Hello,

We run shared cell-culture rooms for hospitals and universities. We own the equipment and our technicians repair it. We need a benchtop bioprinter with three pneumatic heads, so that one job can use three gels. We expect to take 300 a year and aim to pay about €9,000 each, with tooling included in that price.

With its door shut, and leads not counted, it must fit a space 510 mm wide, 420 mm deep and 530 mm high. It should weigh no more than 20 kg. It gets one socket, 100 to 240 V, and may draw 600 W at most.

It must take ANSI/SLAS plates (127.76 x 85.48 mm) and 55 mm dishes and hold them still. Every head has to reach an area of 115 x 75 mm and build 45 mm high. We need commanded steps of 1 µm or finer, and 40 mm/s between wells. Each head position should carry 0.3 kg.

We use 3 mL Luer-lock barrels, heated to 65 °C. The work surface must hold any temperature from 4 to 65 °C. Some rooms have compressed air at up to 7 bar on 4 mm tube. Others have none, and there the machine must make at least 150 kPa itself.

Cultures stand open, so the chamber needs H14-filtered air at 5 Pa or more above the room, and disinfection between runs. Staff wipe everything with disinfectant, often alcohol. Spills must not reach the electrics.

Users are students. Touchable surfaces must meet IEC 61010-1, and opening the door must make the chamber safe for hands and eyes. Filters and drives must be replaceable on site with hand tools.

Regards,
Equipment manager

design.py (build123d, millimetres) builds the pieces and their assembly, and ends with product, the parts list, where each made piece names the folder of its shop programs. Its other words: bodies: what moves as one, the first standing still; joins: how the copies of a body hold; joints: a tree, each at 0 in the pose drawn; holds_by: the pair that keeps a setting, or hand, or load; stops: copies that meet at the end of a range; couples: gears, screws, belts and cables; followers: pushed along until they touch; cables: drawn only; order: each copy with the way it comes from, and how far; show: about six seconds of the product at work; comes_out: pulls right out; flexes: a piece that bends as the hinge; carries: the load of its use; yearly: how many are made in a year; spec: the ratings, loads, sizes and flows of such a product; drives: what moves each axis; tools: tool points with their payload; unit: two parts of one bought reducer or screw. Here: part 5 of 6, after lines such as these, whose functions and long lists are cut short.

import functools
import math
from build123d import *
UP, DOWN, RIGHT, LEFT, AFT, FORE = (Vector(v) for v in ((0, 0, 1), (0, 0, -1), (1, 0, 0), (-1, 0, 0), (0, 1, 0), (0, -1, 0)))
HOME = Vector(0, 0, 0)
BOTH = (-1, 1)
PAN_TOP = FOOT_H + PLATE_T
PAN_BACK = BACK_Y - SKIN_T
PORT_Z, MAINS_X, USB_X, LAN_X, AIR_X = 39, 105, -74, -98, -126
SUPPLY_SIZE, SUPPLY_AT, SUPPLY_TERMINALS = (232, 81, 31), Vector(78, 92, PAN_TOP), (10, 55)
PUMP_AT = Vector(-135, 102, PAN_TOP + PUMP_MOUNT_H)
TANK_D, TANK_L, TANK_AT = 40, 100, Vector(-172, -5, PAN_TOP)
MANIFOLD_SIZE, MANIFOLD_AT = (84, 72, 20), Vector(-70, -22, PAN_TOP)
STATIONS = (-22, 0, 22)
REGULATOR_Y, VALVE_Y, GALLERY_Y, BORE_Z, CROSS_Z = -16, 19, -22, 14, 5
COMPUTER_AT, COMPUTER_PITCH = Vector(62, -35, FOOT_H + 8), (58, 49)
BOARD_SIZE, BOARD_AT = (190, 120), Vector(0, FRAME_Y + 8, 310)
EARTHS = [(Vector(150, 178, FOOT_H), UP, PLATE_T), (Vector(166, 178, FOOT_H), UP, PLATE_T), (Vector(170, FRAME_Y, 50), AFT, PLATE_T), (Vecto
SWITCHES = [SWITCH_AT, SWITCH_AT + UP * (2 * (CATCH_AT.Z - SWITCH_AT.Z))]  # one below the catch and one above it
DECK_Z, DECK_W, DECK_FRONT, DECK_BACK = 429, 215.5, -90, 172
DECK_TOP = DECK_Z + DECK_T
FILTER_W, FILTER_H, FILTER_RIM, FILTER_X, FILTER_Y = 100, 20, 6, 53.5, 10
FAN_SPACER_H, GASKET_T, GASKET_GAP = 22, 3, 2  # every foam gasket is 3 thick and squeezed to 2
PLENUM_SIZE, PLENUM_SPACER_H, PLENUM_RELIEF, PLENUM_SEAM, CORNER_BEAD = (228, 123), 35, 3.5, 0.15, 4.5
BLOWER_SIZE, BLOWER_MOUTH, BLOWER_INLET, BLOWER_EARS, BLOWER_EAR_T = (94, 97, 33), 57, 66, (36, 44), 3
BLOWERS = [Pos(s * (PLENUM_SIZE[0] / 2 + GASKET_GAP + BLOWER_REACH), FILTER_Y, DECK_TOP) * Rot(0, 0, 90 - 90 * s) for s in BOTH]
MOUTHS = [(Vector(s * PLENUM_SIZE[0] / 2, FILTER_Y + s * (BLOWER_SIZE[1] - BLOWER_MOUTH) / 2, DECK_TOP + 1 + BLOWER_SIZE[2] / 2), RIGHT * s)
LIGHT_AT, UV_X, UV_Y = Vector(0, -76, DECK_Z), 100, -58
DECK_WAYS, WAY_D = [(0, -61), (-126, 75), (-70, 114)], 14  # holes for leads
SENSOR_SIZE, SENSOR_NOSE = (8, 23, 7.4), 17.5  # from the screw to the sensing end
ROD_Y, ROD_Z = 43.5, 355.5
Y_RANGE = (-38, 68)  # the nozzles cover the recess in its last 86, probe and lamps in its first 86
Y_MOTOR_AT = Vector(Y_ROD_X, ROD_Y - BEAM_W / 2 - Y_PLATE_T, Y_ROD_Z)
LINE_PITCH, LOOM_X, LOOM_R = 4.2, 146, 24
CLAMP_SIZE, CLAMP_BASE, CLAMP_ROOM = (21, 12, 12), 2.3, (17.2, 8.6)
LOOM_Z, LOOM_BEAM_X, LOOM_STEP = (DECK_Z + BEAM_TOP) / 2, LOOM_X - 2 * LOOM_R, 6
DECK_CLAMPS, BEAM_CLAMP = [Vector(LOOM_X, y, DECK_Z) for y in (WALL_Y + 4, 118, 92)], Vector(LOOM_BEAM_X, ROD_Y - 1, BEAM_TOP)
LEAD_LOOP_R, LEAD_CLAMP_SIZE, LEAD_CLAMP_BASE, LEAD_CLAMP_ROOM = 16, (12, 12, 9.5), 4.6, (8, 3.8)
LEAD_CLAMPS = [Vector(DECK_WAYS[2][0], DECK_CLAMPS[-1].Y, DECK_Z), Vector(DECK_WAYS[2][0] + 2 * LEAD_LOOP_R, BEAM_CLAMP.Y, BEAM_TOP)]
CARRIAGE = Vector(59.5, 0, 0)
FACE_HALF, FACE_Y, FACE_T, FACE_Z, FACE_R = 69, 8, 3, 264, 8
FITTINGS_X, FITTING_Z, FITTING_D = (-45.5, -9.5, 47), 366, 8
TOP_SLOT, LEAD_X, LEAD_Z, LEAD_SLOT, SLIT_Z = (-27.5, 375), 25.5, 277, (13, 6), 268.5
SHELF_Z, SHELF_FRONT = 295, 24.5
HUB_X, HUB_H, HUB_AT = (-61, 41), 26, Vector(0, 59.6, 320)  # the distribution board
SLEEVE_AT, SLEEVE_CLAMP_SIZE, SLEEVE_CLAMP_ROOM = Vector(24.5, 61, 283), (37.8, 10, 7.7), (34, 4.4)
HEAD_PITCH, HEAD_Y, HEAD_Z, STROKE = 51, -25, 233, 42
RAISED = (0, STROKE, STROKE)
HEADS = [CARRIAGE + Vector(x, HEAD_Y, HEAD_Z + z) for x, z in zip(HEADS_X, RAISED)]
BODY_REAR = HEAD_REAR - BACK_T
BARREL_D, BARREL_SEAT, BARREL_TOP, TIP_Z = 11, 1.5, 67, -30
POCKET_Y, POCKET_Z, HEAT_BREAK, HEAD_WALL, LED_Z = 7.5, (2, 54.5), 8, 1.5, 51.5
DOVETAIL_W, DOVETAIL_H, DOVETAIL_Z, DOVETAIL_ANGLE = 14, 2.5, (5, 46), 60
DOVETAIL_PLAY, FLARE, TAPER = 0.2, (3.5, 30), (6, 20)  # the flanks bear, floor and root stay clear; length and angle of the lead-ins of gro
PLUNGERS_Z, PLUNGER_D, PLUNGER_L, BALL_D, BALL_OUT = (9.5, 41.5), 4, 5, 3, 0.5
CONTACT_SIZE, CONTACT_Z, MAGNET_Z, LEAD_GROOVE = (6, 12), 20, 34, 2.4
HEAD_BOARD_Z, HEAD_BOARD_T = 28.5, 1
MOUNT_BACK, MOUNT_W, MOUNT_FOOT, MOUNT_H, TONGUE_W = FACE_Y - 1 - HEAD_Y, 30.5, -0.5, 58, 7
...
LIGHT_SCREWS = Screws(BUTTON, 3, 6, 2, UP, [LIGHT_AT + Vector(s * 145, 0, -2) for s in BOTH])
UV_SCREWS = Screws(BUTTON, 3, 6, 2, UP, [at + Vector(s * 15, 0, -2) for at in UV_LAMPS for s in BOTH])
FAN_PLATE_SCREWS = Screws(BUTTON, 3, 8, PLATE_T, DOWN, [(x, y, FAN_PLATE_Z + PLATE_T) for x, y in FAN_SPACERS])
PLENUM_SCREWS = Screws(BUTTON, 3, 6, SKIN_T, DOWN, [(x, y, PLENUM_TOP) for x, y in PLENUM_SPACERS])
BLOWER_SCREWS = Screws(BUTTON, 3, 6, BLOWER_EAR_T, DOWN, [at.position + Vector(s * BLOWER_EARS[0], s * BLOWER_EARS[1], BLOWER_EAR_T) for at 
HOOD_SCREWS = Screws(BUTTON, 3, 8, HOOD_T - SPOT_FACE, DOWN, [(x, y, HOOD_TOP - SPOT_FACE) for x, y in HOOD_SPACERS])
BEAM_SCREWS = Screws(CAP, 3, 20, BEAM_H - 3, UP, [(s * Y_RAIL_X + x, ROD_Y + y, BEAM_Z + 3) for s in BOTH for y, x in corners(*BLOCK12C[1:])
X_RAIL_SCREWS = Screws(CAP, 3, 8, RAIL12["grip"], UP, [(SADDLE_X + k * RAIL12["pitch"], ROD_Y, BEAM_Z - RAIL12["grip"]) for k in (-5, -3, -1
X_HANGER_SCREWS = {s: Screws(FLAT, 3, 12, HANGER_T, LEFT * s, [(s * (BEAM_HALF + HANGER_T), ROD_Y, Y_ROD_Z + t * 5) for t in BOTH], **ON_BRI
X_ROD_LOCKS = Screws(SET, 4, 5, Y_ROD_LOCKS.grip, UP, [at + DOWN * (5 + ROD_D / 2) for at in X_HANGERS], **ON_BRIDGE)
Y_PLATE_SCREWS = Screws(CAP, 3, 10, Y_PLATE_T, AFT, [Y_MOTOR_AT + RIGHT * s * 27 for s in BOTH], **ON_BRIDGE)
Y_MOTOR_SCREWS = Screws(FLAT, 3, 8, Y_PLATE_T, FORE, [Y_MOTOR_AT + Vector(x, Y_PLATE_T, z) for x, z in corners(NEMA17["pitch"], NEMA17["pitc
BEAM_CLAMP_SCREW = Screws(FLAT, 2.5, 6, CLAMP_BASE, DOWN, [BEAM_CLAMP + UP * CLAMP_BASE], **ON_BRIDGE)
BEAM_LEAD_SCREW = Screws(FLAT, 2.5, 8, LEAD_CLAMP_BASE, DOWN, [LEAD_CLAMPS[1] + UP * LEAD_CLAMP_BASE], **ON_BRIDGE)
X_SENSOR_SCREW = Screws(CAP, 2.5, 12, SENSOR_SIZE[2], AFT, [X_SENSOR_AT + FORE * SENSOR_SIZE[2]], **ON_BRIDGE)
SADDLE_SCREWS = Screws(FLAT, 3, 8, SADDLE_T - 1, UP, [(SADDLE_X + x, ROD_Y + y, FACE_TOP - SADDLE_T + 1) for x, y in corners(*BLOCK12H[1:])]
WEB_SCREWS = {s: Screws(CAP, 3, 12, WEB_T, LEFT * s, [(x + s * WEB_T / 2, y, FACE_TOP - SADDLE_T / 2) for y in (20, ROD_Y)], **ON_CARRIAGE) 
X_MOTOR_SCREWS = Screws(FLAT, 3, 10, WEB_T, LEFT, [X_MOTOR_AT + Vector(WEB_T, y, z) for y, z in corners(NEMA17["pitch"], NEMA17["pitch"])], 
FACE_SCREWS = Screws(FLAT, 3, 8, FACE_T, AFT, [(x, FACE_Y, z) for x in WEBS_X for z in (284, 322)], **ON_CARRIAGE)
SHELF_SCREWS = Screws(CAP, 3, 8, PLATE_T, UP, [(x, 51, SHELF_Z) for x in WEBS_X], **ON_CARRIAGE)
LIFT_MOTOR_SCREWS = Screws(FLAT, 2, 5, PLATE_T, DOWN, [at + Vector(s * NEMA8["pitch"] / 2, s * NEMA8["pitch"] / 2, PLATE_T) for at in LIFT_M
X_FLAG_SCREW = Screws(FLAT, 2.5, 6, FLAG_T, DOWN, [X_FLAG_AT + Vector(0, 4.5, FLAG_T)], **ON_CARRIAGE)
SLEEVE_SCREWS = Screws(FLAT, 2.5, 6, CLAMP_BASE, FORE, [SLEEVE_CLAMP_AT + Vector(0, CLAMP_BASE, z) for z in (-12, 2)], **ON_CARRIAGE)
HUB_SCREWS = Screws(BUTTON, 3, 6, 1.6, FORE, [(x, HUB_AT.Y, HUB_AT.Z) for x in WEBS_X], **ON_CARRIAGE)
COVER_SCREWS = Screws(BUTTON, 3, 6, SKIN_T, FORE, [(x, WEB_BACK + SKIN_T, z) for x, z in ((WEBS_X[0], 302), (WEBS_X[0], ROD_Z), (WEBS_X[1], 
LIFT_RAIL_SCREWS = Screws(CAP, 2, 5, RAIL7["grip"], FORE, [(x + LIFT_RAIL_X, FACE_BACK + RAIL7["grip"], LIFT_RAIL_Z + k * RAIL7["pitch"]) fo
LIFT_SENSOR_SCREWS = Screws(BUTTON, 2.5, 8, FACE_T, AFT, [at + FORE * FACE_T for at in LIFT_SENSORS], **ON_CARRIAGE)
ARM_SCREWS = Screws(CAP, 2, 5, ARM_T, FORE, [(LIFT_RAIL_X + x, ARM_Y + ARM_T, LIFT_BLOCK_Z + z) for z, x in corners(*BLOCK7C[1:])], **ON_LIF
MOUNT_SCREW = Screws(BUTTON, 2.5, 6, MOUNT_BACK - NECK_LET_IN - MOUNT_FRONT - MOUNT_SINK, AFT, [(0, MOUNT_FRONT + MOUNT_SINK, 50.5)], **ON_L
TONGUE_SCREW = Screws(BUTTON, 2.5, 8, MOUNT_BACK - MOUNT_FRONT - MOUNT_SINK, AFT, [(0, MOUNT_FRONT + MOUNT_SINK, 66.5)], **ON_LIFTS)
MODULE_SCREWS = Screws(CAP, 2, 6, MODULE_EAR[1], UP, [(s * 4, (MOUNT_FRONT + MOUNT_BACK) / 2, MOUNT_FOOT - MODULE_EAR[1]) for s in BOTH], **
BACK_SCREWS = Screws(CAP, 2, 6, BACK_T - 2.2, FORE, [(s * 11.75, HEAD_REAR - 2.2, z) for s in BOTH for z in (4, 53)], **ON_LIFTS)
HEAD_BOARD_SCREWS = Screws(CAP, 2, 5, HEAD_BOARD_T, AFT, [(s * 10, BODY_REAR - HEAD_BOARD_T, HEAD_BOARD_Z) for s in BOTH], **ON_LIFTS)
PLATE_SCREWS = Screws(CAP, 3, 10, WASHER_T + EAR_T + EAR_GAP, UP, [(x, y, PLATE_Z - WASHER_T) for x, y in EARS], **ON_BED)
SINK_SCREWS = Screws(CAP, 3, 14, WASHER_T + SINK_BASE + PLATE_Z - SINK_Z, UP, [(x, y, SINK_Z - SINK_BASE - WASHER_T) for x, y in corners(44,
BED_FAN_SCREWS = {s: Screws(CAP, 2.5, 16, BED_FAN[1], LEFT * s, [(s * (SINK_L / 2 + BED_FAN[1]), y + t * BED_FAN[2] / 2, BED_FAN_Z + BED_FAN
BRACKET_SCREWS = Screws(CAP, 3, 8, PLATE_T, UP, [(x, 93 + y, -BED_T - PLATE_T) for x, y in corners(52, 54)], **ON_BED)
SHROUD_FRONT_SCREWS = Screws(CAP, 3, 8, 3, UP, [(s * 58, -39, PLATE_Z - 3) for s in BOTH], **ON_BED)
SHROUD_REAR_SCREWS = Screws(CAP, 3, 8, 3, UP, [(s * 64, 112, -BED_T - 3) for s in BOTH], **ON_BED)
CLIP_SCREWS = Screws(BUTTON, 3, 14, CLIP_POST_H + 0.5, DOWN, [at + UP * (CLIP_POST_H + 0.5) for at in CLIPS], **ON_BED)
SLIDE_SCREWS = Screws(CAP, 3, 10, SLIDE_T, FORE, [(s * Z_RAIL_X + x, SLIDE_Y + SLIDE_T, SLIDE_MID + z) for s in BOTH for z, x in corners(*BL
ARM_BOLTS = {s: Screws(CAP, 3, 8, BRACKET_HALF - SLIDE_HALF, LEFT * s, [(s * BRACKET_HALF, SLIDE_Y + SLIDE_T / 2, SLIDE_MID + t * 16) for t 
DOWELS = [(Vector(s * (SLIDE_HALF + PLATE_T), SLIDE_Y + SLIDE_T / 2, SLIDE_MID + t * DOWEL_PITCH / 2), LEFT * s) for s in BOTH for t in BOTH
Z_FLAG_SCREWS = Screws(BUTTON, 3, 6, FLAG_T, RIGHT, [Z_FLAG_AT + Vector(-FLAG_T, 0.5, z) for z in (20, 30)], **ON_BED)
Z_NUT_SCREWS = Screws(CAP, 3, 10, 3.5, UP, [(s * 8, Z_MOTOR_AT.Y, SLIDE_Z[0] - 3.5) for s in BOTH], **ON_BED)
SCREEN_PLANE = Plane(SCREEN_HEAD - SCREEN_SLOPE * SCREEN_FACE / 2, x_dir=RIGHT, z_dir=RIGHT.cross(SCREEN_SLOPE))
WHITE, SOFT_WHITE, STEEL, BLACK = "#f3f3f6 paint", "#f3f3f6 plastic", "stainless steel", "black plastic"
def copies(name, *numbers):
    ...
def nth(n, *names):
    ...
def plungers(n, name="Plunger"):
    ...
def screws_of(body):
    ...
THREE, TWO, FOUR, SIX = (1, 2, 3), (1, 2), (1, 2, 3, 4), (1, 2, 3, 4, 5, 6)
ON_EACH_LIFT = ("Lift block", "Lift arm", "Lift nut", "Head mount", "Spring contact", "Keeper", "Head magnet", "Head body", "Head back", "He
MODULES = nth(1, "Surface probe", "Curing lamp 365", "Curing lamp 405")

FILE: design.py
BODIES = {
    "frame": ["Base pan-1"],
    "door": nth(1, "Door", "Door leaf", "Door sweep", "Door glide", "Door pull", "Catch block") + copies("Switch magnet", *TWO) + copies("Blind nut", *FOUR) + copies("Catch magnet", *FOUR, 5) + screws_of("door"),
    "bridge": nth(1, "Beam", "Y motor", "Y motor plate", "X screw", "X rail") + copies("Y block", *TWO) + copies("X hanger", *TWO) + copies("Rod collar", *TWO) + ["Home sensor-3", "Loom clamp-4", "Lead clamp-2"] + screws_of("bridge"),
    "y rotor": ["Y rotor-1"],
    "carriage": nth(1, "X block", "Saddle", "X flag", "Left web", "Motor web", "X motor", "Carriage face", "Motor shelf", "Carriage cover", "Sleeve clamp", "Carriage board", "Middle air tube", "Right air tube")
    + [c for n in THREE for c in nth(n, "Lift rail", "Lift sensor", "Lift motor", "Bulkhead", "Bulkhead nut")] + copies("Face grommet", *TWO) + screws_of("carriage"),
    "x rotor": ["X rotor-1"],
    **{f"loose adapter {n}": [f"Air adapter-{n}"] for n in (2, 3)},
    **{f"lift {n}": nth(n, *ON_EACH_LIFT) + [MODULES[n - 1]] + plungers(n) + plungers(n, "Plunger ball") + screws_of(f"lift {n}") for n in THREE},
    **{f"lift rotor {n}": [f"Lift screw-{n}"] for n in THREE},
    **{f"knob {n}": nth(n, "Lock screw", "Lock knob") for n in THREE},
    "bed": nth(1, "Z nut", "Z slide", "Bed bracket", "Z flag", "Bed frame", "Hot mark", "Bed seal", "Thermal plate", "Upper foam", "Lower foam", "Bed thermistor", "Heat sink", "Nozzle sensor", "Tip sensor", "Bed shroud", "Petri dish", "Printed gel")
    + [c for n in FOUR for c in nth(n, "Insulating washer", "Insulating spacer", "Bed fan", "Dowel pin")] + copies("Insulating washer", 5, 6, 7, 8)
    + [c for n in TWO for c in nth(n, "Z block", "Peltier element", "Thermal switch", "Lead duct", "Clip post", "Clip spring", "Clip washer")] + screws_of("bed"),
    "z rotor": ["Z screw-1"],
    **{f"clip {n}": [f"Dish clip-{n}"] for n in TWO},
}
BODIES["lift 1"] += nth(1, "Cartridge", "Nozzle", "Bioink", "Piston", "Air adapter")

JOINS = [
    *[[f"Foot-{n}", "Base pan-1", "glue"] for n in FOUR],
    *[[f"Standoff-{n}", "Frame-1", "press"] for n in SIX],
    *[[f"{a}-{n}", b, "press"] for a, b in (("Computer standoff", "Base pan-1"), ("Console insert", "Console-1"), ("Dowel pin", "Z slide-1")) for n in FOUR],
    *[[f"{a}-{n}", b, how] for a, b, how in (("Clinch nut", "Floor-1", "press"), ("Lead duct", "Bed bracket-1", "glue"), ("Rod collar", "X screw-1", "glue")) for n in TWO],
    *[[plunger, f"Head mount-{n}", "press"] for n in THREE for plunger in plungers(n)],
    ["Wall sealant-1", "Floor-1", "glue"], ["Console sealant-1", "Floor-1", "glue"], ["Door sweep-1", "Door-1", "glue"], ["Door glide-1", "Door-1", "glue"],
    ["Lintel seal-1", "Lintel-1", "glue"], ["Plenum gasket-1", "Roof deck-1", "glue"], *[[seal, "Plenum-1", "glue"] for seal in copies("Corner sealant", *FOUR) + copies("Mouth gasket", *TWO)],
    ["Bed seal-1", "Thermal plate-1", "glue"], ["Upper foam-1", "Thermal plate-1", "glue"], ["Lower foam-1", "Upper foam-1", "glue"],
    *[[f"Earth stud-{n}", sheet, "press"] for n, sheet in zip(FOUR, nth(1, "Base pan", "Base pan", "Frame", "Back cover"))],
    ["Touch screen-1", "Console-1", "glue"], ["Door seal-1", "Right post-1", "glue"], ["Strike-1", "Right post-1", "glue"],
    *[[magnet, "Catch block-1", "glue"] for magnet in (*copies("Switch magnet", *TWO), *copies("Catch magnet", *FOUR, 5))],
    *[[f"{a}-{n}", f"{b}-{n}", "glue"] for a, b in (("Prefilter", "Chamber fan"), ("Filter gasket", "HEPA filter")) for n in TWO],
    *[[f"{a}-{n}", f"{b}-{n}", how] for n in THREE for a, b, how in (
        ("Lift nut", "Lift arm", "press"), ("Spring contact", "Head mount", "glue"), ("Keeper", "Head mount", "glue"), ("Head magnet", "Head back", "glue"), ("Head magnet", "Keeper", "magnet"),
        ("Contact pad", "Head board", "solder"), ("Head heater", "Head body", "glue"), ("Light pipe", "Head body", "glue"), ("Lock knob", "Lock screw", "press"))],
    *[[f"Blind nut-{n}", "Door leaf-1", "press"] for n in FOUR],
    ["Nozzle-1", "Cartridge-1", "press"],  # a Luer taper, drawn tight by the lock's thread
    ["Piston-1", "Cartridge-1", "press"],  # its lip seals, and the air pushes it down the bore
    ["Air adapter-1", "Cartridge-1", "press"],  # its O-ring seals, and its hooks twist under the flange and bear 50 N at 700 kPa
    ["Middle air tube-1", "Bulkhead-2", "press"], ["Right air tube-1", "Bulkhead-3", "press"],  # gripped by the fitting's collet
    ["Air adapter-2", "Middle air tube-1", "press"], ["Air adapter-3", "Right air tube-1", "press"],  # stretched over a barb
    ["Bed thermistor-1", "Thermal plate-1", "glue"], ["Thermal switch-1", "Thermal plate-1", "glue"], ["Thermal switch-2", "Heat sink-1", "glue"],
    ["Nozzle sensor-1", "Bed frame-1", "glue"], ["Tip sensor-1", "Bed frame-1", "glue"], ["Hot mark-1", "Bed frame-1", "glue"],
    ["Petri dish-1", "Thermal plate-1", "rests"], ["Printed gel-1", "Petri dish-1", "rests"],
]


# ---------------------------------------------------------------- Order of assembly


def put(names, way=None, travel=0, **more):
    step = {"put": [names] if isinstance(names, str) else names, **more}
    return {**step, "from": tuple(way), "travel": travel} if way else step


def drive(*patterns, only=None):
    return [put(names, -p.way, p.length + 2) for p in patterns for k, names in enumerate(p.sets) if only in (None, k)]


def balls_in(n):
    """The groove's floor presses the plungers' balls back as head n goes on."""
    return {"aside": {ball: tuple(AFT * (BALL_OUT - DOVETAIL_PLAY)) for ball in plungers(n, "Plunger ball")}}


def arm_way(n):
    """The neck of arm n goes in over its guide block, and the two then slide together."""
    return {"way": AFT, "travel": 20, "aside": {f"Lift block-{n}": tuple(DOWN * 12)}} if RAISED[n - 1] else {"path": [tuple(UP * 12), tuple(AFT * 20)]}


def aside(name, steps, way=None, travel=0, **more):
    return [{"group": name, "steps": steps}, put("@" + name, way, travel, **more)]


def earth_steps(n):
    way = EARTHS[n - 1][1]
    return [put(f"Earth stud-{n}", -way, 14), *[put(name, way, 12) for name in nth(n, "Earth tag", "Toothed washer", "Earth nut")]]


def head_steps(n):
    filling = [*aside("cartridge", [put("Cartridge-1"), put("Nozzle-1", DOWN, 10), put("Bioink-1", UP, 66), put("Piston-1", UP, 28),
                                    put("Air adapter-1", UP, 10, turn={"at": tuple(HEADS[0]), "axis": tuple(UP), "angle": 90})], UP, 95)] if n == 1 else []
    back = [put(f"Head back-{n}"), put(f"Head magnet-{n}", FORE, 5), *aside(f"head board {n}", [put(f"Head board-{n}"), put(f"Contact pad-{n}", AFT, 5)], FORE, 8), *drive(HEAD_BOARD_SCREWS, only=n - 1)]
    return [put(f"Head body-{n}"), put(nth(n, "Head heater", "Light pipe"), AFT, 20), *aside(f"head back {n}", back, AFT, 10), *drive(BACK_SCREWS, only=n - 1), *filling,
            *aside(f"lock {n}", [put(f"Lock screw-{n}"), put(f"Lock knob-{n}", FORE, 5)], FORE, 10)]


BASE_STEPS = [
    put("Base pan-1"), put(copies("Computer standoff", *FOUR), DOWN, 14), *earth_steps(1), *earth_steps(2), put(copies("Foot", *FOUR), DOWN, 5),
    *aside("console", [put("Console-1"), put(copies("Console insert", *FOUR), FORE, 5), put("Touch screen-1", SCREEN_PLANE.z_dir, 15)], FORE, 40), *drive(CONSOLE_FEET),
    put(copies("Pump mount", *FOUR), UP, 10), put("Air pump-1", UP, 50), *drive(PUMP_SCREWS), put(["Power supply-1", "Accumulator-1", "Computer-1"], UP, 60), *drive(SUPPLY_SCREWS, TANK_SCREWS, COMPUTER_SCREWS),
    *aside("air block", [put("Manifold-1"), put(copies("Blanking plug", *THREE), AFT, 6), put("Push in fitting-1", LEFT, 6), put("Push in fitting-2", RIGHT, 6), put(copies("Push in fitting", 3, 4, 5), AFT, 6),
                         put(copies("Regulator", *THREE) + copies("Valve", *THREE), UP, 10), *drive(STATION_SCREWS)], UP, 70), *drive(MANIFOLD_SCREWS),
    put(nth(1, "Mains inlet", "USB socket", "Network socket"), AFT, 26), *drive(PORT_SCREWS), put("Bulkhead-4", FORE, 12), put("Bulkhead nut-4", AFT, 8),
]
Z_DRIVE_STEPS = [put("Z motor bracket-1"), put(nth(1, "Z motor", "Z screw", "Z nut"), DOWN, 120), *drive(Z_MOTOR_SCREWS),
                 *aside("z slide", [put("Z slide-1"), *[put(f"Dowel pin-{n}", -way, 8) for n, (_, way) in zip(FOUR, DOWELS)]], UP, 50), *drive(Z_NUT_SCREWS)]
COLUMN_STEPS = [
    put("Frame-1"), put(copies("Standoff", *SIX), FORE, 10), *earth_steps(3), *[put(nth(n, "Z rail", "Z block"), AFT, 35) for n in TWO], put(copies("Spring washer", *SIX), AFT, 6), *drive(Z_RAIL_SCREWS),
    *aside("z drive", Z_DRIVE_STEPS, AFT, 40), *drive(Z_BRACKET_SCREWS, SLIDE_SCREWS), put("Sensor spacer-1", AFT, 35), put(["Home sensor-2", "Motion board-1"], AFT, 35), *drive(Z_SENSOR_SCREW, BOARD_SCREWS),
]
BED_STEPS = [
    put("Bed frame-1"), put("Hot mark-1", UP, 5), put(["Nozzle sensor-1", "Tip sensor-1", *copies("Insulating spacer", *FOUR)], DOWN, 10), *aside("plate", [put("Thermal plate-1"), put("Bed seal-1", UP, 5)], DOWN, 12),
    put(copies("Insulating washer", 5, 6, 7, 8), DOWN, 5), *drive(PLATE_SCREWS), put(["Bed thermistor-1", "Thermal switch-1", *copies("Peltier element", *TWO)], DOWN, 10), put("Upper foam-1", DOWN, 15), put("Lower foam-1", DOWN, 10),
    *aside("cooler", [put("Heat sink-1"), put("Thermal switch-2", DOWN, 28), *[put(f"Bed fan-{n}", LEFT if n in TWO else RIGHT, 5) for n in FOUR], *drive(*BED_FAN_SCREWS.values())], DOWN, 10), put(copies("Insulating washer", *FOUR), DOWN, 25), *drive(SINK_SCREWS),
    *aside("bed bracket", [put("Bed bracket-1"), put("Lead duct-1", LEFT, 5), put("Lead duct-2", RIGHT, 5), put("Z flag-1", LEFT, 5), *drive(Z_FLAG_SCREWS)], DOWN, 45), *drive(BRACKET_SCREWS), put("Bed shroud-1", DOWN, 80), *drive(SHROUD_FRONT_SCREWS, SHROUD_REAR_SCREWS),
    *[put(copies(name, *TWO), UP, 12) for name in ("Clip post", "Clip spring", "Dish clip", "Clip washer")], *drive(CLIP_SCREWS),
]
BEAM_STEPS = [
    put("Beam-1"), *aside("y drive", [put(nth(1, "Y motor", "Y rotor", "Y screw")), put("Y motor plate-1", AFT, 120), *drive(Y_MOTOR_SCREWS)], FORE, 120), *drive(Y_PLATE_SCREWS),
    put(nth(1, "X rail", "X block"), DOWN, 20), *drive(X_RAIL_SCREWS), put("Home sensor-3", FORE, 10), put(["Loom clamp-4", "Lead clamp-2"], UP, 10), *drive(X_SENSOR_SCREW, BEAM_CLAMP_SCREW, BEAM_LEAD_SCREW),
]
FACE_STEPS = [
    put("Carriage face-1"), put(copies("Face grommet", *TWO), FORE, 6), *[put(nth(n, "Lift rail", "Lift block"), AFT, 12) for n in THREE], put(LIFT_RAIL_SCREWS.sets[0][1::3], AFT, 7),
    put([name for k, name in enumerate(LIFT_RAIL_SCREWS.sets[0]) if k % 3 != 1], AFT, 12, aside={f"Lift block-{n}": (0, 0, STROKE / 2 - z) for n, z in zip(THREE, RAISED)}), put(copies("Lift sensor", *THREE), AFT, 12), *drive(LIFT_SENSOR_SCREWS),
    put(copies("Bulkhead", *THREE), AFT, 12), put(copies("Bulkhead nut", *THREE), FORE, 8),
    *[step for n in THREE for step in aside(f"arm {n}", [put(f"Lift arm-{n}"), put(f"Lift nut-{n}", DOWN, 8)], **arm_way(n))], *drive(ARM_SCREWS),
]
MOUNT_STEPS = [step for n in THREE for step in aside(f"mount {n}", [put(f"Head mount-{n}"), put(f"Spring contact-{n}", AFT, 10), put(f"Keeper-{n}", FORE, 5), put(MODULES[n - 1], DOWN, 10), *drive(MODULE_SCREWS, only=n - 1),
                                                                      *[put(pair, FORE, 7) for pair in map(list, zip(plungers(n), plungers(n, "Plunger ball")))]], FORE, 10)]
# The lifts' screws are turned into their nuts as the shelf goes up
SHELF_STEPS = [put("Motor shelf-1"), *[put(nth(n, "Lift motor", "Lift screw"), DOWN, 60) for n in THREE], *drive(LIFT_MOTOR_SCREWS), put("Sleeve clamp-1", AFT, 10), *drive(SLEEVE_SCREWS)]

ROOF_STEPS = [
    put("Roof deck-1"), put(copies("Deck grommet", *THREE), UP, 8), *[put(nth(n, "Y rail", "Y block"), DOWN, 20) for n in TWO],
    put(Y_RAIL_SCREWS.sets[0], DOWN, 14, aside={block: tuple(FORE * 8) for block in copies("Y block", *TWO)}),
    put(["Home sensor-1", "Light bar-1", *copies("UV lamp", *TWO), *copies("Loom clamp", *THREE), "Lead clamp-1"], DOWN, 25), *drive(Y_SENSOR_SCREW, LIGHT_SCREWS, UV_SCREWS, DECK_CLAMP_SCREWS, DECK_LEAD_SCREW),
    *aside("beam", BEAM_STEPS, DOWN, 30), *drive(BEAM_SCREWS), put("Y hanger-1", path=[tuple(FORE * 12), tuple(DOWN * 40)]), put("Y hanger-2", AFT, 45), *drive(Y_HANGER_SCREWS, Y_ROD_LOCKS),
    *aside("saddle", [put("Saddle-1"), put("X flag-1", UP, 5), *drive(X_FLAG_SCREW)], DOWN, 15), *drive(SADDLE_SCREWS),
    *aside("x drive", [put(nth(1, "X motor", "X rotor", "X screw")), put("Motor web-1", RIGHT, 115), *drive(X_MOTOR_SCREWS)], DOWN, 30), *drive(WEB_SCREWS[1]), put("Left web-1", AFT, 60), *drive(WEB_SCREWS[-1]),
    *[put(name, way, 30) for n, way in zip(TWO, (LEFT, RIGHT)) for name in nth(n, "Rod collar", "X hanger")], *drive(*X_HANGER_SCREWS.values(), X_ROD_LOCKS),
    *aside("face", FACE_STEPS, FORE, 45), *drive(FACE_SCREWS), *MOUNT_STEPS, *drive(MOUNT_SCREW, TONGUE_SCREW), *aside("lift drives", SHELF_STEPS, DOWN, 95), *drive(SHELF_SCREWS),
    put("Carriage board-1", AFT, 15), *drive(HUB_SCREWS), put("Carriage cover-1", AFT, 60), *drive(COVER_SCREWS),
    *aside("lintel", [put("Lintel-1"), put("Roof bearer-1", LEFT, 5), put("Roof bearer-2", RIGHT, 5), *drive(*LINTEL_SCREWS.values()), put("Lintel seal-1", FORE, 65)], DOWN, 180), *drive(BEARER_SCREWS),
]
PLENUM_STEPS = [put("Plenum-1"), put(copies("Corner sealant", *FOUR), in_place="poured"), *[put(f"Mouth gasket-{n}", way, 5) for n, (_, way) in zip(TWO, MOUTHS)]]
ORDER = [
    *BASE_STEPS, *aside("column", COLUMN_STEPS, UP, 80), *drive(FRAME_FEET),
    put("Liner-1", FORE, 70), put(nth(1, "Left post", "Right post"), UP, 400), *drive(POST_FEET),
    put(nth(1, "Left skirt", "Right skirt"), FORE, 175), *drive(*SKIRT_SCREWS.values()),
    *aside("floor", [put("Floor-1"), put(copies("Clinch nut", *TWO), FORE, 4)], UP, 370), *drive(FLOOR_SCREWS, CONSOLE_HEADS, LINER_SCREWS),
    put(nth(1, "Wall sealant", "Console sealant"), in_place="poured"), put(["Strike-1", "Door seal-1"], FORE, 8),
    put(["Wall strip-1", *copies("Vent cover", *TWO)], FORE, 20), *drive(STRIP_SCREWS, VENT_SCREWS), put(copies("Door switch", *TWO), LEFT, 15), put(SWITCH_SCREWS.sets[0], LEFT, 25),
    *aside("bed", BED_STEPS, FORE, 150), *drive(*ARM_BOLTS.values()),
    *aside("roof", ROOF_STEPS, UP, 200), *drive(POST_HEADS, FRAME_HEADS),
    put(copies("Fan spacer", *SIX, 7) + copies("Plenum spacer", *FOUR) + copies("Hood spacer", *FOUR), UP, 20),
    *[step for n in TWO for step in aside(f"filter {n}", [put(f"HEPA filter-{n}"), put(f"Filter gasket-{n}", DOWN, 5)], UP, 20)], put("Fan plate-1", UP, 30), *drive(FAN_PLATE_SCREWS),
    put("Plenum gasket-1", UP, 45), *aside("plenum", PLENUM_STEPS, UP, 45), *drive(PLENUM_SCREWS),
    *[put(f"Chamber fan-{n}", path=[tuple(way * (GASKET_T - GASKET_GAP + 0.2)), tuple(UP * 45)]) for n, (_, way) in zip(TWO, MOUTHS)], *drive(BLOWER_SCREWS), put(copies("Prefilter", *TWO), UP, 10),
    *aside("back cover", [put("Back cover-1"), *earth_steps(4)], AFT, 155), *drive(*SIDE_SCREWS.values(), REAR_SCREWS), put("Hood-1", UP, 70), *drive(HOOD_SCREWS),
    put("Petri dish-1", path=[tuple(UP * 8), tuple(FORE * 130)]), put("Printed gel-1", path=[tuple(UP * 10), tuple(FORE * 130)]),
    *[step for n in THREE for step in aside(f"head {n}", head_steps(n), path=[tuple(UP * (DOVETAIL_Z[1] + 0.5)), tuple(FORE * 130)], **balls_in(n))],
    *[step for n, tube in ((2, "Middle air tube-1"), (3, "Right air tube-1")) for step in aside(f"air line {n}", [put(tube), put(f"Air adapter-{n}", -Plane(LOOSE_ADAPTERS[n - 2]).z_dir, 10)], FORE, 120)],
    *aside("hinge", [put(nth(1, "Post leaf", "Door leaf")), put(copies("Blind nut", *FOUR), RIGHT, 12)], LEFT, 40), *drive(HINGE_SCREWS),
    *aside("door", [put("Door-1"), *aside("catch", [put("Catch block-1"), put(copies("Catch magnet", *FOUR, 5), AFT, 6), put("Switch magnet-1", DOWN, 9), put("Switch magnet-2", UP, 9)], LEFT, 10),
                    put("Door pull-1", RIGHT, 10), *drive(CATCH_SCREWS), put(nth(1, "Door sweep", "Door glide"), DOWN, 10)], FORE, 220), *drive(DOOR_BOLTS),
]


# ---------------------------------------------------------------- Wiring and air lines; the sleeve, the head leads and the blue tube apart


def tie(body, at, way):
    return [body, tuple(Vector(at)), tuple(Vector(way).normalized())]


def run(body, d, *marks):
    """A run fixed to one body: straight from mark to mark, with bends of a good three diameters."""
    marks = [Vector(p) + {"carriage": CARRIAGE, "bed": BED}.get(body, HOME) for p in marks]
    legs = [b - a for a, b in zip(marks, marks[1:])]
    ties = [tie(body, marks[0], legs[0])]
    for k, (mark, before, after) in enumerate(zip(marks[1:], legs, legs[1:])):
        room = min(before.length * (0.48 if k else 0.96), after.length * (0.48 if k < len(legs) - 2 else 0.96))
        reach = min(room, max(2 * d, 3.6 * d * math.tan(math.radians(before.get_angle(after) / 2))))
        ties += [tie(body, mark - before.normalized() * reach, before), tie(body, mark + after.normalized() * reach, after)]
    return ties + [tie(body, marks[-1], legs[-1])]


def cable(d, finish, *runs):
    """Each run is a body and its marks; between two runs the cable hangs free."""
    return {"d": d, "finish": finish, "through": [point for body, *marks in runs for point in run(body, d, *marks)]}


def pair(core, colours=("red plastic", BLACK)):
    """The two wires of a load, side by side along one way."""
    return [{"d": core["d"], "finish": colour, "through": [tie(body, Vector(at) + Vector(1, 1, 1) * s * 0.36 * core["d"], way) for body, at, way in core["through"]]} for s, colour in zip(BOTH, colours)]


def plugged(name, lane=LANE_Y):
    """From a socket of the motion board out to the lane behind it."""
    x, z = SOCKETS[name]
    return (x, BOARD_AT.Y + 8.6, z), (x, lane, z)


def lead(name, d, *marks):
    return cable(d, GREY, ("frame", *plugged(name), *marks))


def roof_lead(name, d, x, *marks):
    edge = SOCKETS[name][0]
    return lead(name, d, (edge, LANE_Y, ROOF_LANE_Z), (edge, 150, ROOF_LANE_Z), (x, 90, ROOF_LANE_Z), *marks)


def base_lead(name, d, x, *marks):
    """Down behind the frame, and forward through one of its low windows."""
    return lead(name, d, (SOCKETS[name][0], LANE_Y, 235), (x, LANE_Y, 120), (x, LANE_Y, BASE_LANE_Z), (x, 120, BASE_LANE_Z), *marks)


def station_lead(name, k, d, aside, y, height):
    x, y = MANIFOLD_AT.X + STATIONS[k] + aside, MANIFOLD_AT.Y + y
    return base_lead(f"{name} {k + 1}", d, -90 + 8 * k + aside, (x, 20, 85), (x, y, 85), (x, y, OVER_BASE + height))


def bed_lead(name, d, s, level, *marks):
    """It hangs in a loop behind the frame, and passes the slot in the duct on the bracket's neck, so far over the duct's middle."""
    x, slot, z, loop = SOCKETS[name][0], s * DUCTS[1].X, DUCTS[1].Z + level, s * 100
    return cable(d, GREY, ("frame", *plugged(name), (x, LANE_Y, 240), (loop, LANE_Y, 215), (loop, LANE_Y, 150)),
                 ("bed", (slot + s * 16, LANE_Y, z - 20), (slot + s * 16, LANE_Y, z), (slot, 154, z), (slot, 62, z), *marks))


def flat_loop(x, z, r, s):
    """A line leaves the deck's clamp at x, and turns to side s and back to the beam's clamp."""
    return [tie("bridge", (x, LOOM_LOOP_Y, z), FORE), tie("bridge", (x + s * r, LOOM_LOOP_Y - r, z), RIGHT * s), tie("bridge", (x + 2 * s * r, LOOM_LOOP_Y, z), AFT)]


def bridge_lead(name, d, out, *marks):
    """Down through the deck, through its clamp, round the second flat loop, so far outward in it, and through the beam's clamp."""
    (deck, beam), edge, y, high = LEAD_CLAMPS, SOCKETS[name][0], DECK_WAYS[2][1], DECK_TOP + 17
    x, half = deck.X - out, LEAD_CLAMP_SIZE[1] / 2
    fixed = run("frame", d, *plugged(name), (edge, LANE_Y, high), (x, y + 4, high), (x, y + 1, LOOM_Z), (x, deck.Y - half, LOOM_Z))
    return {"d": d, "finish": GREY, "through": fixed + flat_loop(x, LOOM_Z, LEAD_LOOP_R + out, 1) + run("bridge", d, (beam.X + out, beam.Y - half, LOOM_Z), *marks)}


def front_lead(name, d, x, aside, *marks):
    """Round the plenum, which comes off to change the filters: over the left blower's mouth, and down through the deck's front grommet."""
    y, over = DECK_WAYS[0][1], DECK_TOP + BLOWER_SIZE[2] + 3.5
    left, rear = aside - PLENUM_SIZE[0] / 2 - PLENUM_LANE, FILTER_Y + PLENUM_SIZE[1] / 2 + 2 * PLENUM_LANE - aside
    on_blower = [(left, FILTER_Y + s * BLOWER_SIZE[1] / 2, over) for s in (1, -1)]
    return roof_lead(name, d, x, (left, rear, ROOF_LANE_Z), *on_blower, (left, y + aside, ROOF_LANE_Z), (aside, y + aside, ROOF_LANE_Z), (aside, y, DECK_Z - 5), *marks)


def tag(n, toward):
    """The barrel of the ring terminal on earth stud n."""
    stud, way, sheet = EARTHS[n - 1]
    return stud + way * (sheet + 1.2) + toward * 4


def in_clamp(k):
    """Where the kth line lies in a clamp of the loom: so far outward in the flat loop, and so far up."""
    return (k // 2 - 1.5) * LINE_PITCH, (k % 2 - 0.5) * LINE_PITCH


def sleeve_level(k):
    return SLEEVE_AT.Z + (k - 3.5) * LINE_PITCH


def strand(k, d, start, *marks):
    """The kth of the eight lines in the white sleeve: clamped under the deck, round the flat loop, clamped on the beam, down its back, and side by side into the carriage's clamp.
    A mark without a height lies at the line's own."""
    (out, up), level = in_clamp(k), sleeve_level(k)
    x, z, back = LOOM_X + out, LOOM_Z + up, LOOM_BEAM_X - out
    leaves, half = BEAM_CLAMP.Y + CLAMP_SIZE[1] / 2, SLEEVE_CLAMP_SIZE[1] / 2
    fixed = run("frame", d, *start, (x, start[-1][1], z), (x, DECK_CLAMPS[-1].Y - CLAMP_SIZE[1] / 2, z))
    over_beam = [tie("bridge", (back, leaves, z), AFT)]
    hanging = [tie("bridge", Vector(at) + Vector(across).normalized() * (level - SLEEVE_AT.Z), way) for at, way, across in SLEEVE]
    clamped = [tie("carriage", CARRIAGE + Vector(SLEEVE_AT.X + half, SLEEVE_AT.Y, level), LEFT)]
    inside = run("carriage", d, (SLEEVE_AT.X - half, SLEEVE_AT.Y, level), *[[level if v is None else v for v in p] for p in marks])
    return {"d": d, "finish": SOFT_WHITE, "through": fixed + flat_loop(x, z, LOOM_R + out, -1) + over_beam + hanging + clamped + inside}


def air_feed(k):
    """From outlet k of the manifold to the top of the frame."""
    x, lane = MANIFOLD_AT.X + STATIONS[k], -84 + 5 * k
    return (x, 27, PAN_TOP + BORE_Z), (x, 45, PAN_TOP + BORE_Z), (lane, 110, 58), (lane, 187, 58), (lane - 25, 187, 200), (lane - 25, 187, 380 - 5 * k), (LOOM_X + in_clamp(AIR_LINES[k])[0], 187, 380 - 5 * k)


def air_port(k, x):
    """Up behind the X screw, and forward to fitting k."""
    return (x, RISER_Y, FITTING_Z), (FITTINGS_X[k], 28, FITTING_Z), (FITTINGS_X[k], FACE_Y + 16, FITTING_Z)


def pole(k, s):
    """An end of the kth thermal cut-out."""
    at, way = CUT_OUTS[k]
    return at + way * s * CUT_OUT_SIZE[0] / 2 + DOWN * CUT_OUT_SIZE[2] / 2


def from_element(k, drop):
    """The kth lead of the Peltier elements, back along its slit in the foam and down to this height."""
    x = PELTIER_LEADS_X[k]
    return (x, PELTIER_W / 2, WIRE_Z), (x, WIRE_DROP_Y, WIRE_Z), (x, WIRE_DROP_Y + 1, drop)


def sensor_lead(n, *marks):
    """It leaves lift sensor n at the screw's end, to the right."""
    foot = LIFT_SENSORS[n - 1] + Vector(SENSOR_SIZE[0] / 2, SENSOR_SIZE[2] / 2, -3)
    return cable(1.4, GREY, ("carriage", hub(f"sensor {n}"), *marks, Vector(marks[-1][0], foot.Y, foot.Z), foot))


def hub(name, out=0):
    """The mouth of a socket of the carriage board, or a point so far out from it."""
    x, z = HUB_SOCKETS[name]
    return (x, HUB_AT.Y - 4, HUB_AT.Z - HUB_H / 2 - out) if z == EDGE_ROW else (x, HUB_AT.Y - 1.6 - SOCKET_H[HUB_SERIES[name]] - out, z)


def lift_lead(n, socket, d, x, level, *marks):
    """From the carriage board through a grommet in the face, and in a free loop into the groove of mount n, so far over the groove's middle."""
    s, z, head = LEAD_SIDES[n - 1], LEAD_Z + level / 3, HEADS[n - 1]
    inside = run("carriage", d, hub(socket), hub(socket, 18), (x, 19, 304), (x, 19, z), (x, FACE_Y - 1, z))
    in_groove = run(f"lift {n}", d, *[head + Vector(x, MOUNT_BACK - 1, z) for x, z in ((s * MOUNT_W / 2, CONTACT_Z + level), *marks)])
    (aside, out, along), way = LEAD_BOW, UP if RAISED[n - 1] else DOWN
    bow = tie(f"lift {n}", CARRIAGE + Vector(x + s * aside, FACE_Y - out, z) + way * along, way)
    return {"d": d, "finish": SOFT_WHITE, "through": [*inside, bow, *in_groove]}


def head_lead(n):
    """Two twin leads, one for power and one for data."""
    return pair(lift_lead(n, f"head {n}", 1.6, LEADS_X[n - 1], 1.3, (LEAD_SIDES[n - 1] * CONTACT_SIZE[0] / 2, CONTACT_Z + 1.3)), [SOFT_WHITE] * 2)


def module_lead(n, socket, d):
    return lift_lead(n, socket, d, LEADS_X[n - 1] + LEAD_SIDES[n - 1], -1.7, (BRANCH_X, CONTACT_Z - 1.7), (BRANCH_X, MOUNT_FOOT))


GREY, AIR, EARTH_WIRE = "#44464c plastic", "#dfe3f2 plastic", "#7fb52a plastic"
# The flat loops roll with Y between the clamps under the deck and those on the beam. From the beam the sleeve hangs free to the carriage's clamp, its lines 243 to 298 long
LOOM_LOOP_Y = BEAM_CLAMP.Y - CLAMP_SIZE[1] / 2 + Y_RANGE[0] / 2 - 1
SLEEVE = [((138, 69.5, 396), (0.75, 0, -0.66), (-0.66, 0.07, -0.75)), ((165, 69, 368), (0.55, -0.05, -0.83), (-0.82, 0.1, -0.58)),
          ((179, 64.5, 338), (0.3, -0.2, -0.93), (-0.95, 0.23, -0.3)), ((182, 60, 311), (0, -0.1, -1), (-1, 0.15, 0))]
AIR_LINES, RISER_Y = (3, 5, 7), 51.2  # the tubes' places in the sleeve, from below
LEADS_X, LEAD_SIDES = (-LEAD_X - 3, LEAD_X - 3, LEAD_X + 3), (1, 1, -1)
# The leads of heads, probe and lamps have 55 or more free between grommet and mount: they bow toward the door between the heads, and roll with the lift.
LEAD_BOW = (1, 23, 8)
PLENUM_LANE = 8  # from the plenum's end to the leads of light and UV-C
TERMINALS = [SUPPLY_AT + Vector(x, SUPPLY_SIZE[1] / 2, SUPPLY_SIZE[2] + 4.5) for x in SUPPLY_TERMINALS]
INLET_BACK, ADAPTER_BARB = PAN_BACK - 22, HEADS[0] + UP * (BARREL_TOP + BARB_H - 4)
# The blue air tube, polyurethane 4 x 2.5, has 90 free between fitting and barb: it bows toward the door, and swings aside as the head rises.
BLUE_BOW = (Vector(3, -13, 48), (-0.2, -0.6, -0.8))
OVER_BASE, WIRE_Z = PAN_TOP + MANIFOLD_SIZE[2], SINK_Z + 1.6

# Rails: mains 100-240 V, from the switched and fused inlet to the supply, earth to the pan's first stud and on from its second to frame and back cover; 24 V 21 A from the supply to the motion board,
# behind its 10 A fuse; 5 V 3 A from that board's converter for computer and screen; 3.3 V for the controllers, made on each board.
# X, Y, Z motors (1.2 A) and lift motors (0.5 A): six DRV8825 (2.2 A) on the motion board, leads of their names; X and the lifts run in the sleeve.
# Peltier elements in series with the cut-outs on plate and sink (1.9 A cold, 1.5 A at 4 C, where they pump 12 W): DRV8871 bridge (3.2 A limit), lead "Peltier".
# Pump (0.75 A), blowers (0.75 A each), valves, bed fans, light and UV-C: low-side switches, leads of their names.
# Regulators: 24 V and a set-point each. X, Y, Z sensors, the two tip sensors (in parallel) and the bed's thermistor: inputs of the motion board, leads of their names.
# Both wires of the Peltier circuit pass the right slot, and both tip sensors' leads the left one, so that the bed comes off with its plugs on.
# Every socket's 24 V has a resettable fuse: carriage 1.5 A; pump and each blower 1.1 A; air block, curing lamps, bed and roof 0.5 A each; each door switch and the UV-C lamps 0.3 A; on the carriage board 0.35 A for each head.
# Each door switch feeds the coil of its own 10 A relay with guided contacts. The two relays' contacts in series alone feed the drivers of X, Y, Z and the lifts, the valves and regulators, and the UV-C and curing lamps.
# With the door open these are dead whatever the firmware does, and the valves vent. The controller reads both switches, and a rest contact of each relay, through 47 kohm: it can't work them, and starts no job after an opening at which one hasn't changed.
# Lead "carriage" (five cores: 24 V 1.5 A, the lamps' 24 V, ground, serial) feeds the carriage board: lift sensors, probe, curing lamps, and through the spring contacts each head's board and heater.
CABLES = [
    *[cable(2.2, colour, ("frame", (MAINS_X + 8 + x, INLET_BACK, PORT_Z), (MAINS_X + 8 + x, 162, PORT_Z), TERMINALS[1] + Vector(x, 10, 0), TERMINALS[1] + RIGHT * x))
      for x, colour in ((-8, "brown plastic"), (0, "blue plastic"), (8, EARTH_WIRE))],
    cable(2.2, EARTH_WIRE, ("frame", (MAINS_X + 23.3, 178, PORT_Z - 6), (138, 178, PORT_Z - 6), (138, 178, PAN_TOP + 1.5), tag(1, LEFT))),
    cable(2.2, EARTH_WIRE, ("frame", tag(2, RIGHT), tag(2, RIGHT) + RIGHT * 10, (180, 170, 32), tag(3, DOWN) + DOWN * 12, tag(3, DOWN))),
    cable(2.2, EARTH_WIRE, ("frame", tag(2, RIGHT), tag(2, RIGHT) + RIGHT * 14, (195, 165, 50), (195, 165, 150), tag(4, UP) + UP * 25, tag(4, UP))),  # long enough to stand the cover aside
    *[cable(2.8, colour, ("frame", TERMINALS[0] + RIGHT * x, TERMINALS[0] + Vector(x, 28, 0), TERMINALS[0] + Vector(x, 28, 60), (SOCKETS["supply"][0] + x, LANE_Y, 215),
                          *[Vector(p) + RIGHT * x for p in plugged("supply")[::-1]])) for x, colour in ((-2, "red plastic"), (2, BLACK))],
    base_lead("computer", 3.4, 74, (COMPUTER_AT.X, -10.5, BASE_LANE_Z), (COMPUTER_AT.X, -10.5, COMPUTER_AT.Z + 10)),
    cable(3, GREY, ("frame", COMPUTER_AT + Vector(-29, 0, 7), (33, COMPUTER_AT.Y, 48), (33, -100, 48), *[SCREEN_PLANE.from_local_coords((33, 0, -z)) for z in (20, 8)])),
    *[cable(3.6, GREY, ("frame", COMPUTER_AT + Vector(54, y, 9), COMPUTER_AT + Vector(72, y, 9), (134, COMPUTER_AT.Y + y, 50 + k), (134, 36 + k, 50 + k), (-60 - k, 36 + k, 50 + k),
                        (-76 - k, 130, PORT_Z + 2), (x, 158, PORT_Z), (x, INLET_BACK, PORT_Z))) for x, y, k in ((USB_X, -18, 0), (LAN_X, 18, 5))],
    *pair(base_lead("pump", 1.4, -150, (-160, PUMP_AT.Y, BASE_LANE_Z), (-160, PUMP_AT.Y, PUMP_AT.Z + 37))),
    *[station_lead("regulator", k, 3, -3, REGULATOR_Y, 44) for k in range(3)],
    *[wire for k in range(3) for wire in pair(station_lead("valve", k, 1.2, 2, VALVE_Y, 30))],
    lead("Z motor", 3.6, (58, LANE_Y, 215), (58, Z_MOTOR_AT.Y, Z_MOTOR_AT.Z - 29.5), Z_MOTOR_AT + Vector(25, 0, -29.5)),
    lead("Z sensor", 2, (SOCKETS["Z sensor"][0], LANE_Y, 235), (-60, LANE_Y, 200), Z_SENSOR_AT + Vector(-20, 24, 0), Z_SENSOR_AT + Vector(-20, 3.7, 0), Z_SENSOR_AT + Vector(-5.5, 3.7, 0)),
    *[wire for name, at in zip(("door 1", "door 2"), SWITCHES)
      for wire in pair(lead(name, 1.1, (SOCKETS[name][0], LANE_Y, at.Z), (185, 165, at.Z), (217.75, 125, at.Z), (217.75, 84.5, at.Z), (204, 76, at.Z), at + Vector(-3, 9, 0)))],
    bed_lead("Peltier", 1.6, 1, 3, (DUCTS[1].X, 52, -26), (25, 52, -23.5), *from_element(0, -23.5)[::-1]) | {"finish": "red plastic"},
    bed_lead("Peltier", 1.6, 1, 5, (DUCTS[1].X, 53, -24), (PELTIER_LEADS_X[3], WIRE_DROP_Y - 3, WIRE_Z), from_element(3, 0)[0]) | {"finish": BLACK},
    cable(1.6, "red plastic", ("bed", *from_element(1, -27), pole(1, -1) + LEFT * 6, pole(1, -1))),
    cable(1.6, "red plastic", ("bed", pole(1, 1), pole(1, 1) + RIGHT * 5.5, (16, 47, -28), (PELTIER_LEADS_X[2], WIRE_DROP_Y, -24), pole(0, 1) + AFT * 5, pole(0, 1))),
    {"d": 1.6, "finish": "red plastic", "through": [tie("bed", BED + at, FORE) for at in (pole(0, -1), Vector(from_element(2, 0)[0]))]},
    *pair(bed_lead("thermistor", 1, 1, 0.4, (DUCTS[1].X, 50, -28.6), (*THERMISTOR, -28.6), (*THERMISTOR, PLATE_Z))),
    bed_lead("nozzle sensor", 2, -1, 0.6, (*NOZZLE_SENSOR, -22), (*NOZZLE_SENSOR, -BED_T)),
    bed_lead("nozzle sensor", 2, -1, 3, (DUCTS[0].X, 49, -26), (-22, 52.5, -20.5), (66, 52.5, -20.5), (*TIP_SENSOR, -22), (*TIP_SENSOR, -BED_T)),

    *[wire for n, s in zip(TWO, BOTH) for y, level in zip(BED_FANS_Y, (-4.8, -2.2))
      for wire in pair(bed_lead(f"bed fan {n}", 1.2, s, level, (s * 67, 50, BED_FAN_Z + level), (s * 67, y + 13.5, BED_FAN_Z - 8), (s * (SINK_L / 2 + BED_FAN[1]), y + 13.5, BED_FAN_Z - 8)))],
    *[wire for n, at in zip(TWO, BLOWERS) for x in [at.position.X] for wire in pair(roof_lead(f"fan {n}", 1.2, 0.7 * x, (x, 72, ROOF_LANE_Z), (x, FILTER_Y + BLOWER_SIZE[1] / 2, ROOF_LANE_Z)))],
    *pair(front_lead("light", 1.2, -50, 0, LIGHT_AT + Vector(0, 6, -5))),
    *[wire for n, s in zip(TWO, BOTH) for wire in pair(front_lead(f"UV {n}", 1.2, -50 + s * 9, s * 3, (s * 30, DECK_WAYS[0][1], DECK_Z - 5), (s * 75, DECK_WAYS[0][1], DECK_Z - 5), (s * (UV_X - 11), UV_Y - 5, DECK_Z - 5)))],
    roof_lead("Y sensor", 2, DECK_WAYS[1][0], (*DECK_WAYS[1], ROOF_LANE_Z), (*DECK_WAYS[1], DECK_Z - 4), (DECK_WAYS[1][0], Y_SENSOR_AT.Y, DECK_Z - 4), Y_SENSOR_AT + Vector(5.5, 0, -4)),
    bridge_lead("Y motor", 3.6, 1.2, (-36.8, 62, LOOM_Z), (-10, 62, LOOM_Z), (-10, 14, LOOM_Z), Y_MOTOR_AT + Vector(-62, -29.5, 0), Y_MOTOR_AT + Vector(-25, -29.5, 0)),
    bridge_lead("X sensor", 2, -1.8, (-39.8, 56, LOOM_Z), (-54, 56, 421), (-54, 44, 410), (X_SENSOR_AT.X, 48, 410), (X_SENSOR_AT.X, 36, 420), X_SENSOR_AT + Vector(0, -3.7, 17.5), X_SENSOR_AT + Vector(0, -3.7, 5.5)),
    strand(0, 4, plugged("lift 3"), (7, SLEEVE_AT.Y, None), (7, LIFT_MOTORS[2].Y, SHELF_Z - 25.5), LIFT_MOTORS[2] + Vector(-14, 0, -25.5)),
    *[strand(k, 4, plugged(f"lift {n}"), (at.X, 62.4, SHELF_Z - 25.5 if k == 2 else None), at + Vector(0, 14, -25.5)) for k, n in ((1, 2), (2, 1)) for at in [LIFT_MOTORS[n - 1]]],
    strand(4, 4, plugged("carriage"), (-4, SLEEVE_AT.Y, None), hub("loom", HUB_AT.Z - HUB_H / 2 - sleeve_level(4)), hub("loom")),
    strand(6, 4, plugged("X motor"), (2, SLEEVE_AT.Y - 1, None), (4.5, ROD_Y, 314), (4.5, ROD_Y, ROD_Z - 25)),
    strand(AIR_LINES[0], 4, air_feed(0), (-18, SLEEVE_AT.Y, None), (-50, RISER_Y, None), *air_port(0, -50)),
    strand(AIR_LINES[1], 4, air_feed(1), (17, SLEEVE_AT.Y, None), (-4.5, RISER_Y, None), (-4.5, RISER_Y, 330), *air_port(1, -8)),
    strand(AIR_LINES[2], 4, air_feed(2), (6, SLEEVE_AT.Y, None), (6, 45.5, 320), (56, 47, 320), (54, RISER_Y, 346), *air_port(2, 50)),
    sensor_lead(1, hub("sensor 1", 12), (-32, 26, 332)), sensor_lead(2, hub("sensor 2", 37)), sensor_lead(3, hub("sensor 3", 8.5), (54, 43.5, 326), (64, 30, 335), (66.5, 27, 362), (66.5, 14.7, 362)),
    *[wire for n in THREE for wire in head_lead(n)], module_lead(1, "probe", 1.6), *[wire for n, name in ((2, "lamp 365"), (3, "lamp 405")) for wire in pair(module_lead(n, name, 1.1), [SOFT_WHITE] * 2)],
    *[wire for n, head in zip(THREE, HEADS) for wire in pair(cable(1, GREY, (f"lift {n}", *[head + Vector(0, y, z) for y, z in ((BODY_REAR - 7, HEATER_SOCKET_Z), (POCKET_Y + 3, HEATER_SOCKET_Z), (POCKET_Y + 1, HEAD_BOARD_Z - 12))])))],
    {"d": 4, "finish": "#2f7fdc plastic", "through": [*run("carriage", 4, (FITTINGS_X[0], FACE_Y - 2, FITTING_Z), (FITTINGS_X[0], FACE_Y - 6, FITTING_Z)), tie("lift 1", ADAPTER_BARB + BLUE_BOW[0], BLUE_BOW[1]),
                                                      tie("lift 1", ADAPTER_BARB + UP * 4, DOWN), tie("lift 1", ADAPTER_BARB, DOWN)]},
    cable(4, AIR, ("frame", PUMP_AT + Vector(27, -8, 54), PUMP_AT + Vector(27, -8, 70), (TANK_AT.X, 68, 90), TANK_AT + Vector(0, 73, 26), TANK_AT + Vector(0, 58, 26))),
    cable(4, AIR, ("frame", TANK_AT + Vector(0, -58, 26), TANK_AT + Vector(0, -75, 26), (-142, -80, PAN_TOP + BORE_Z), *[MANIFOLD_AT + Vector(x, GALLERY_Y, BORE_Z) for x in (-72, -55)])),
    cable(4, AIR, ("frame", (AIR_X, PAN_BACK - 16, PORT_Z), (AIR_X, 158, PORT_Z), (-56, 118, 30), (-56, 42, 32), (2, 30, PAN_TOP + BORE_Z), *[MANIFOLD_AT + Vector(x, GALLERY_Y, BORE_Z) for x in (72, 55)])),
]


def slide(name, on, moves, at, axis, limits):
    return {"name": name, "type": "slide", "on": on, "moves": moves, "at": tuple(at), "axis": tuple(axis), "range": limits}


def rotor(name, on, at, axis):
    return {"name": name, "type": "hinge", "on": on, "moves": name, "at": tuple(at), "axis": tuple(axis)}
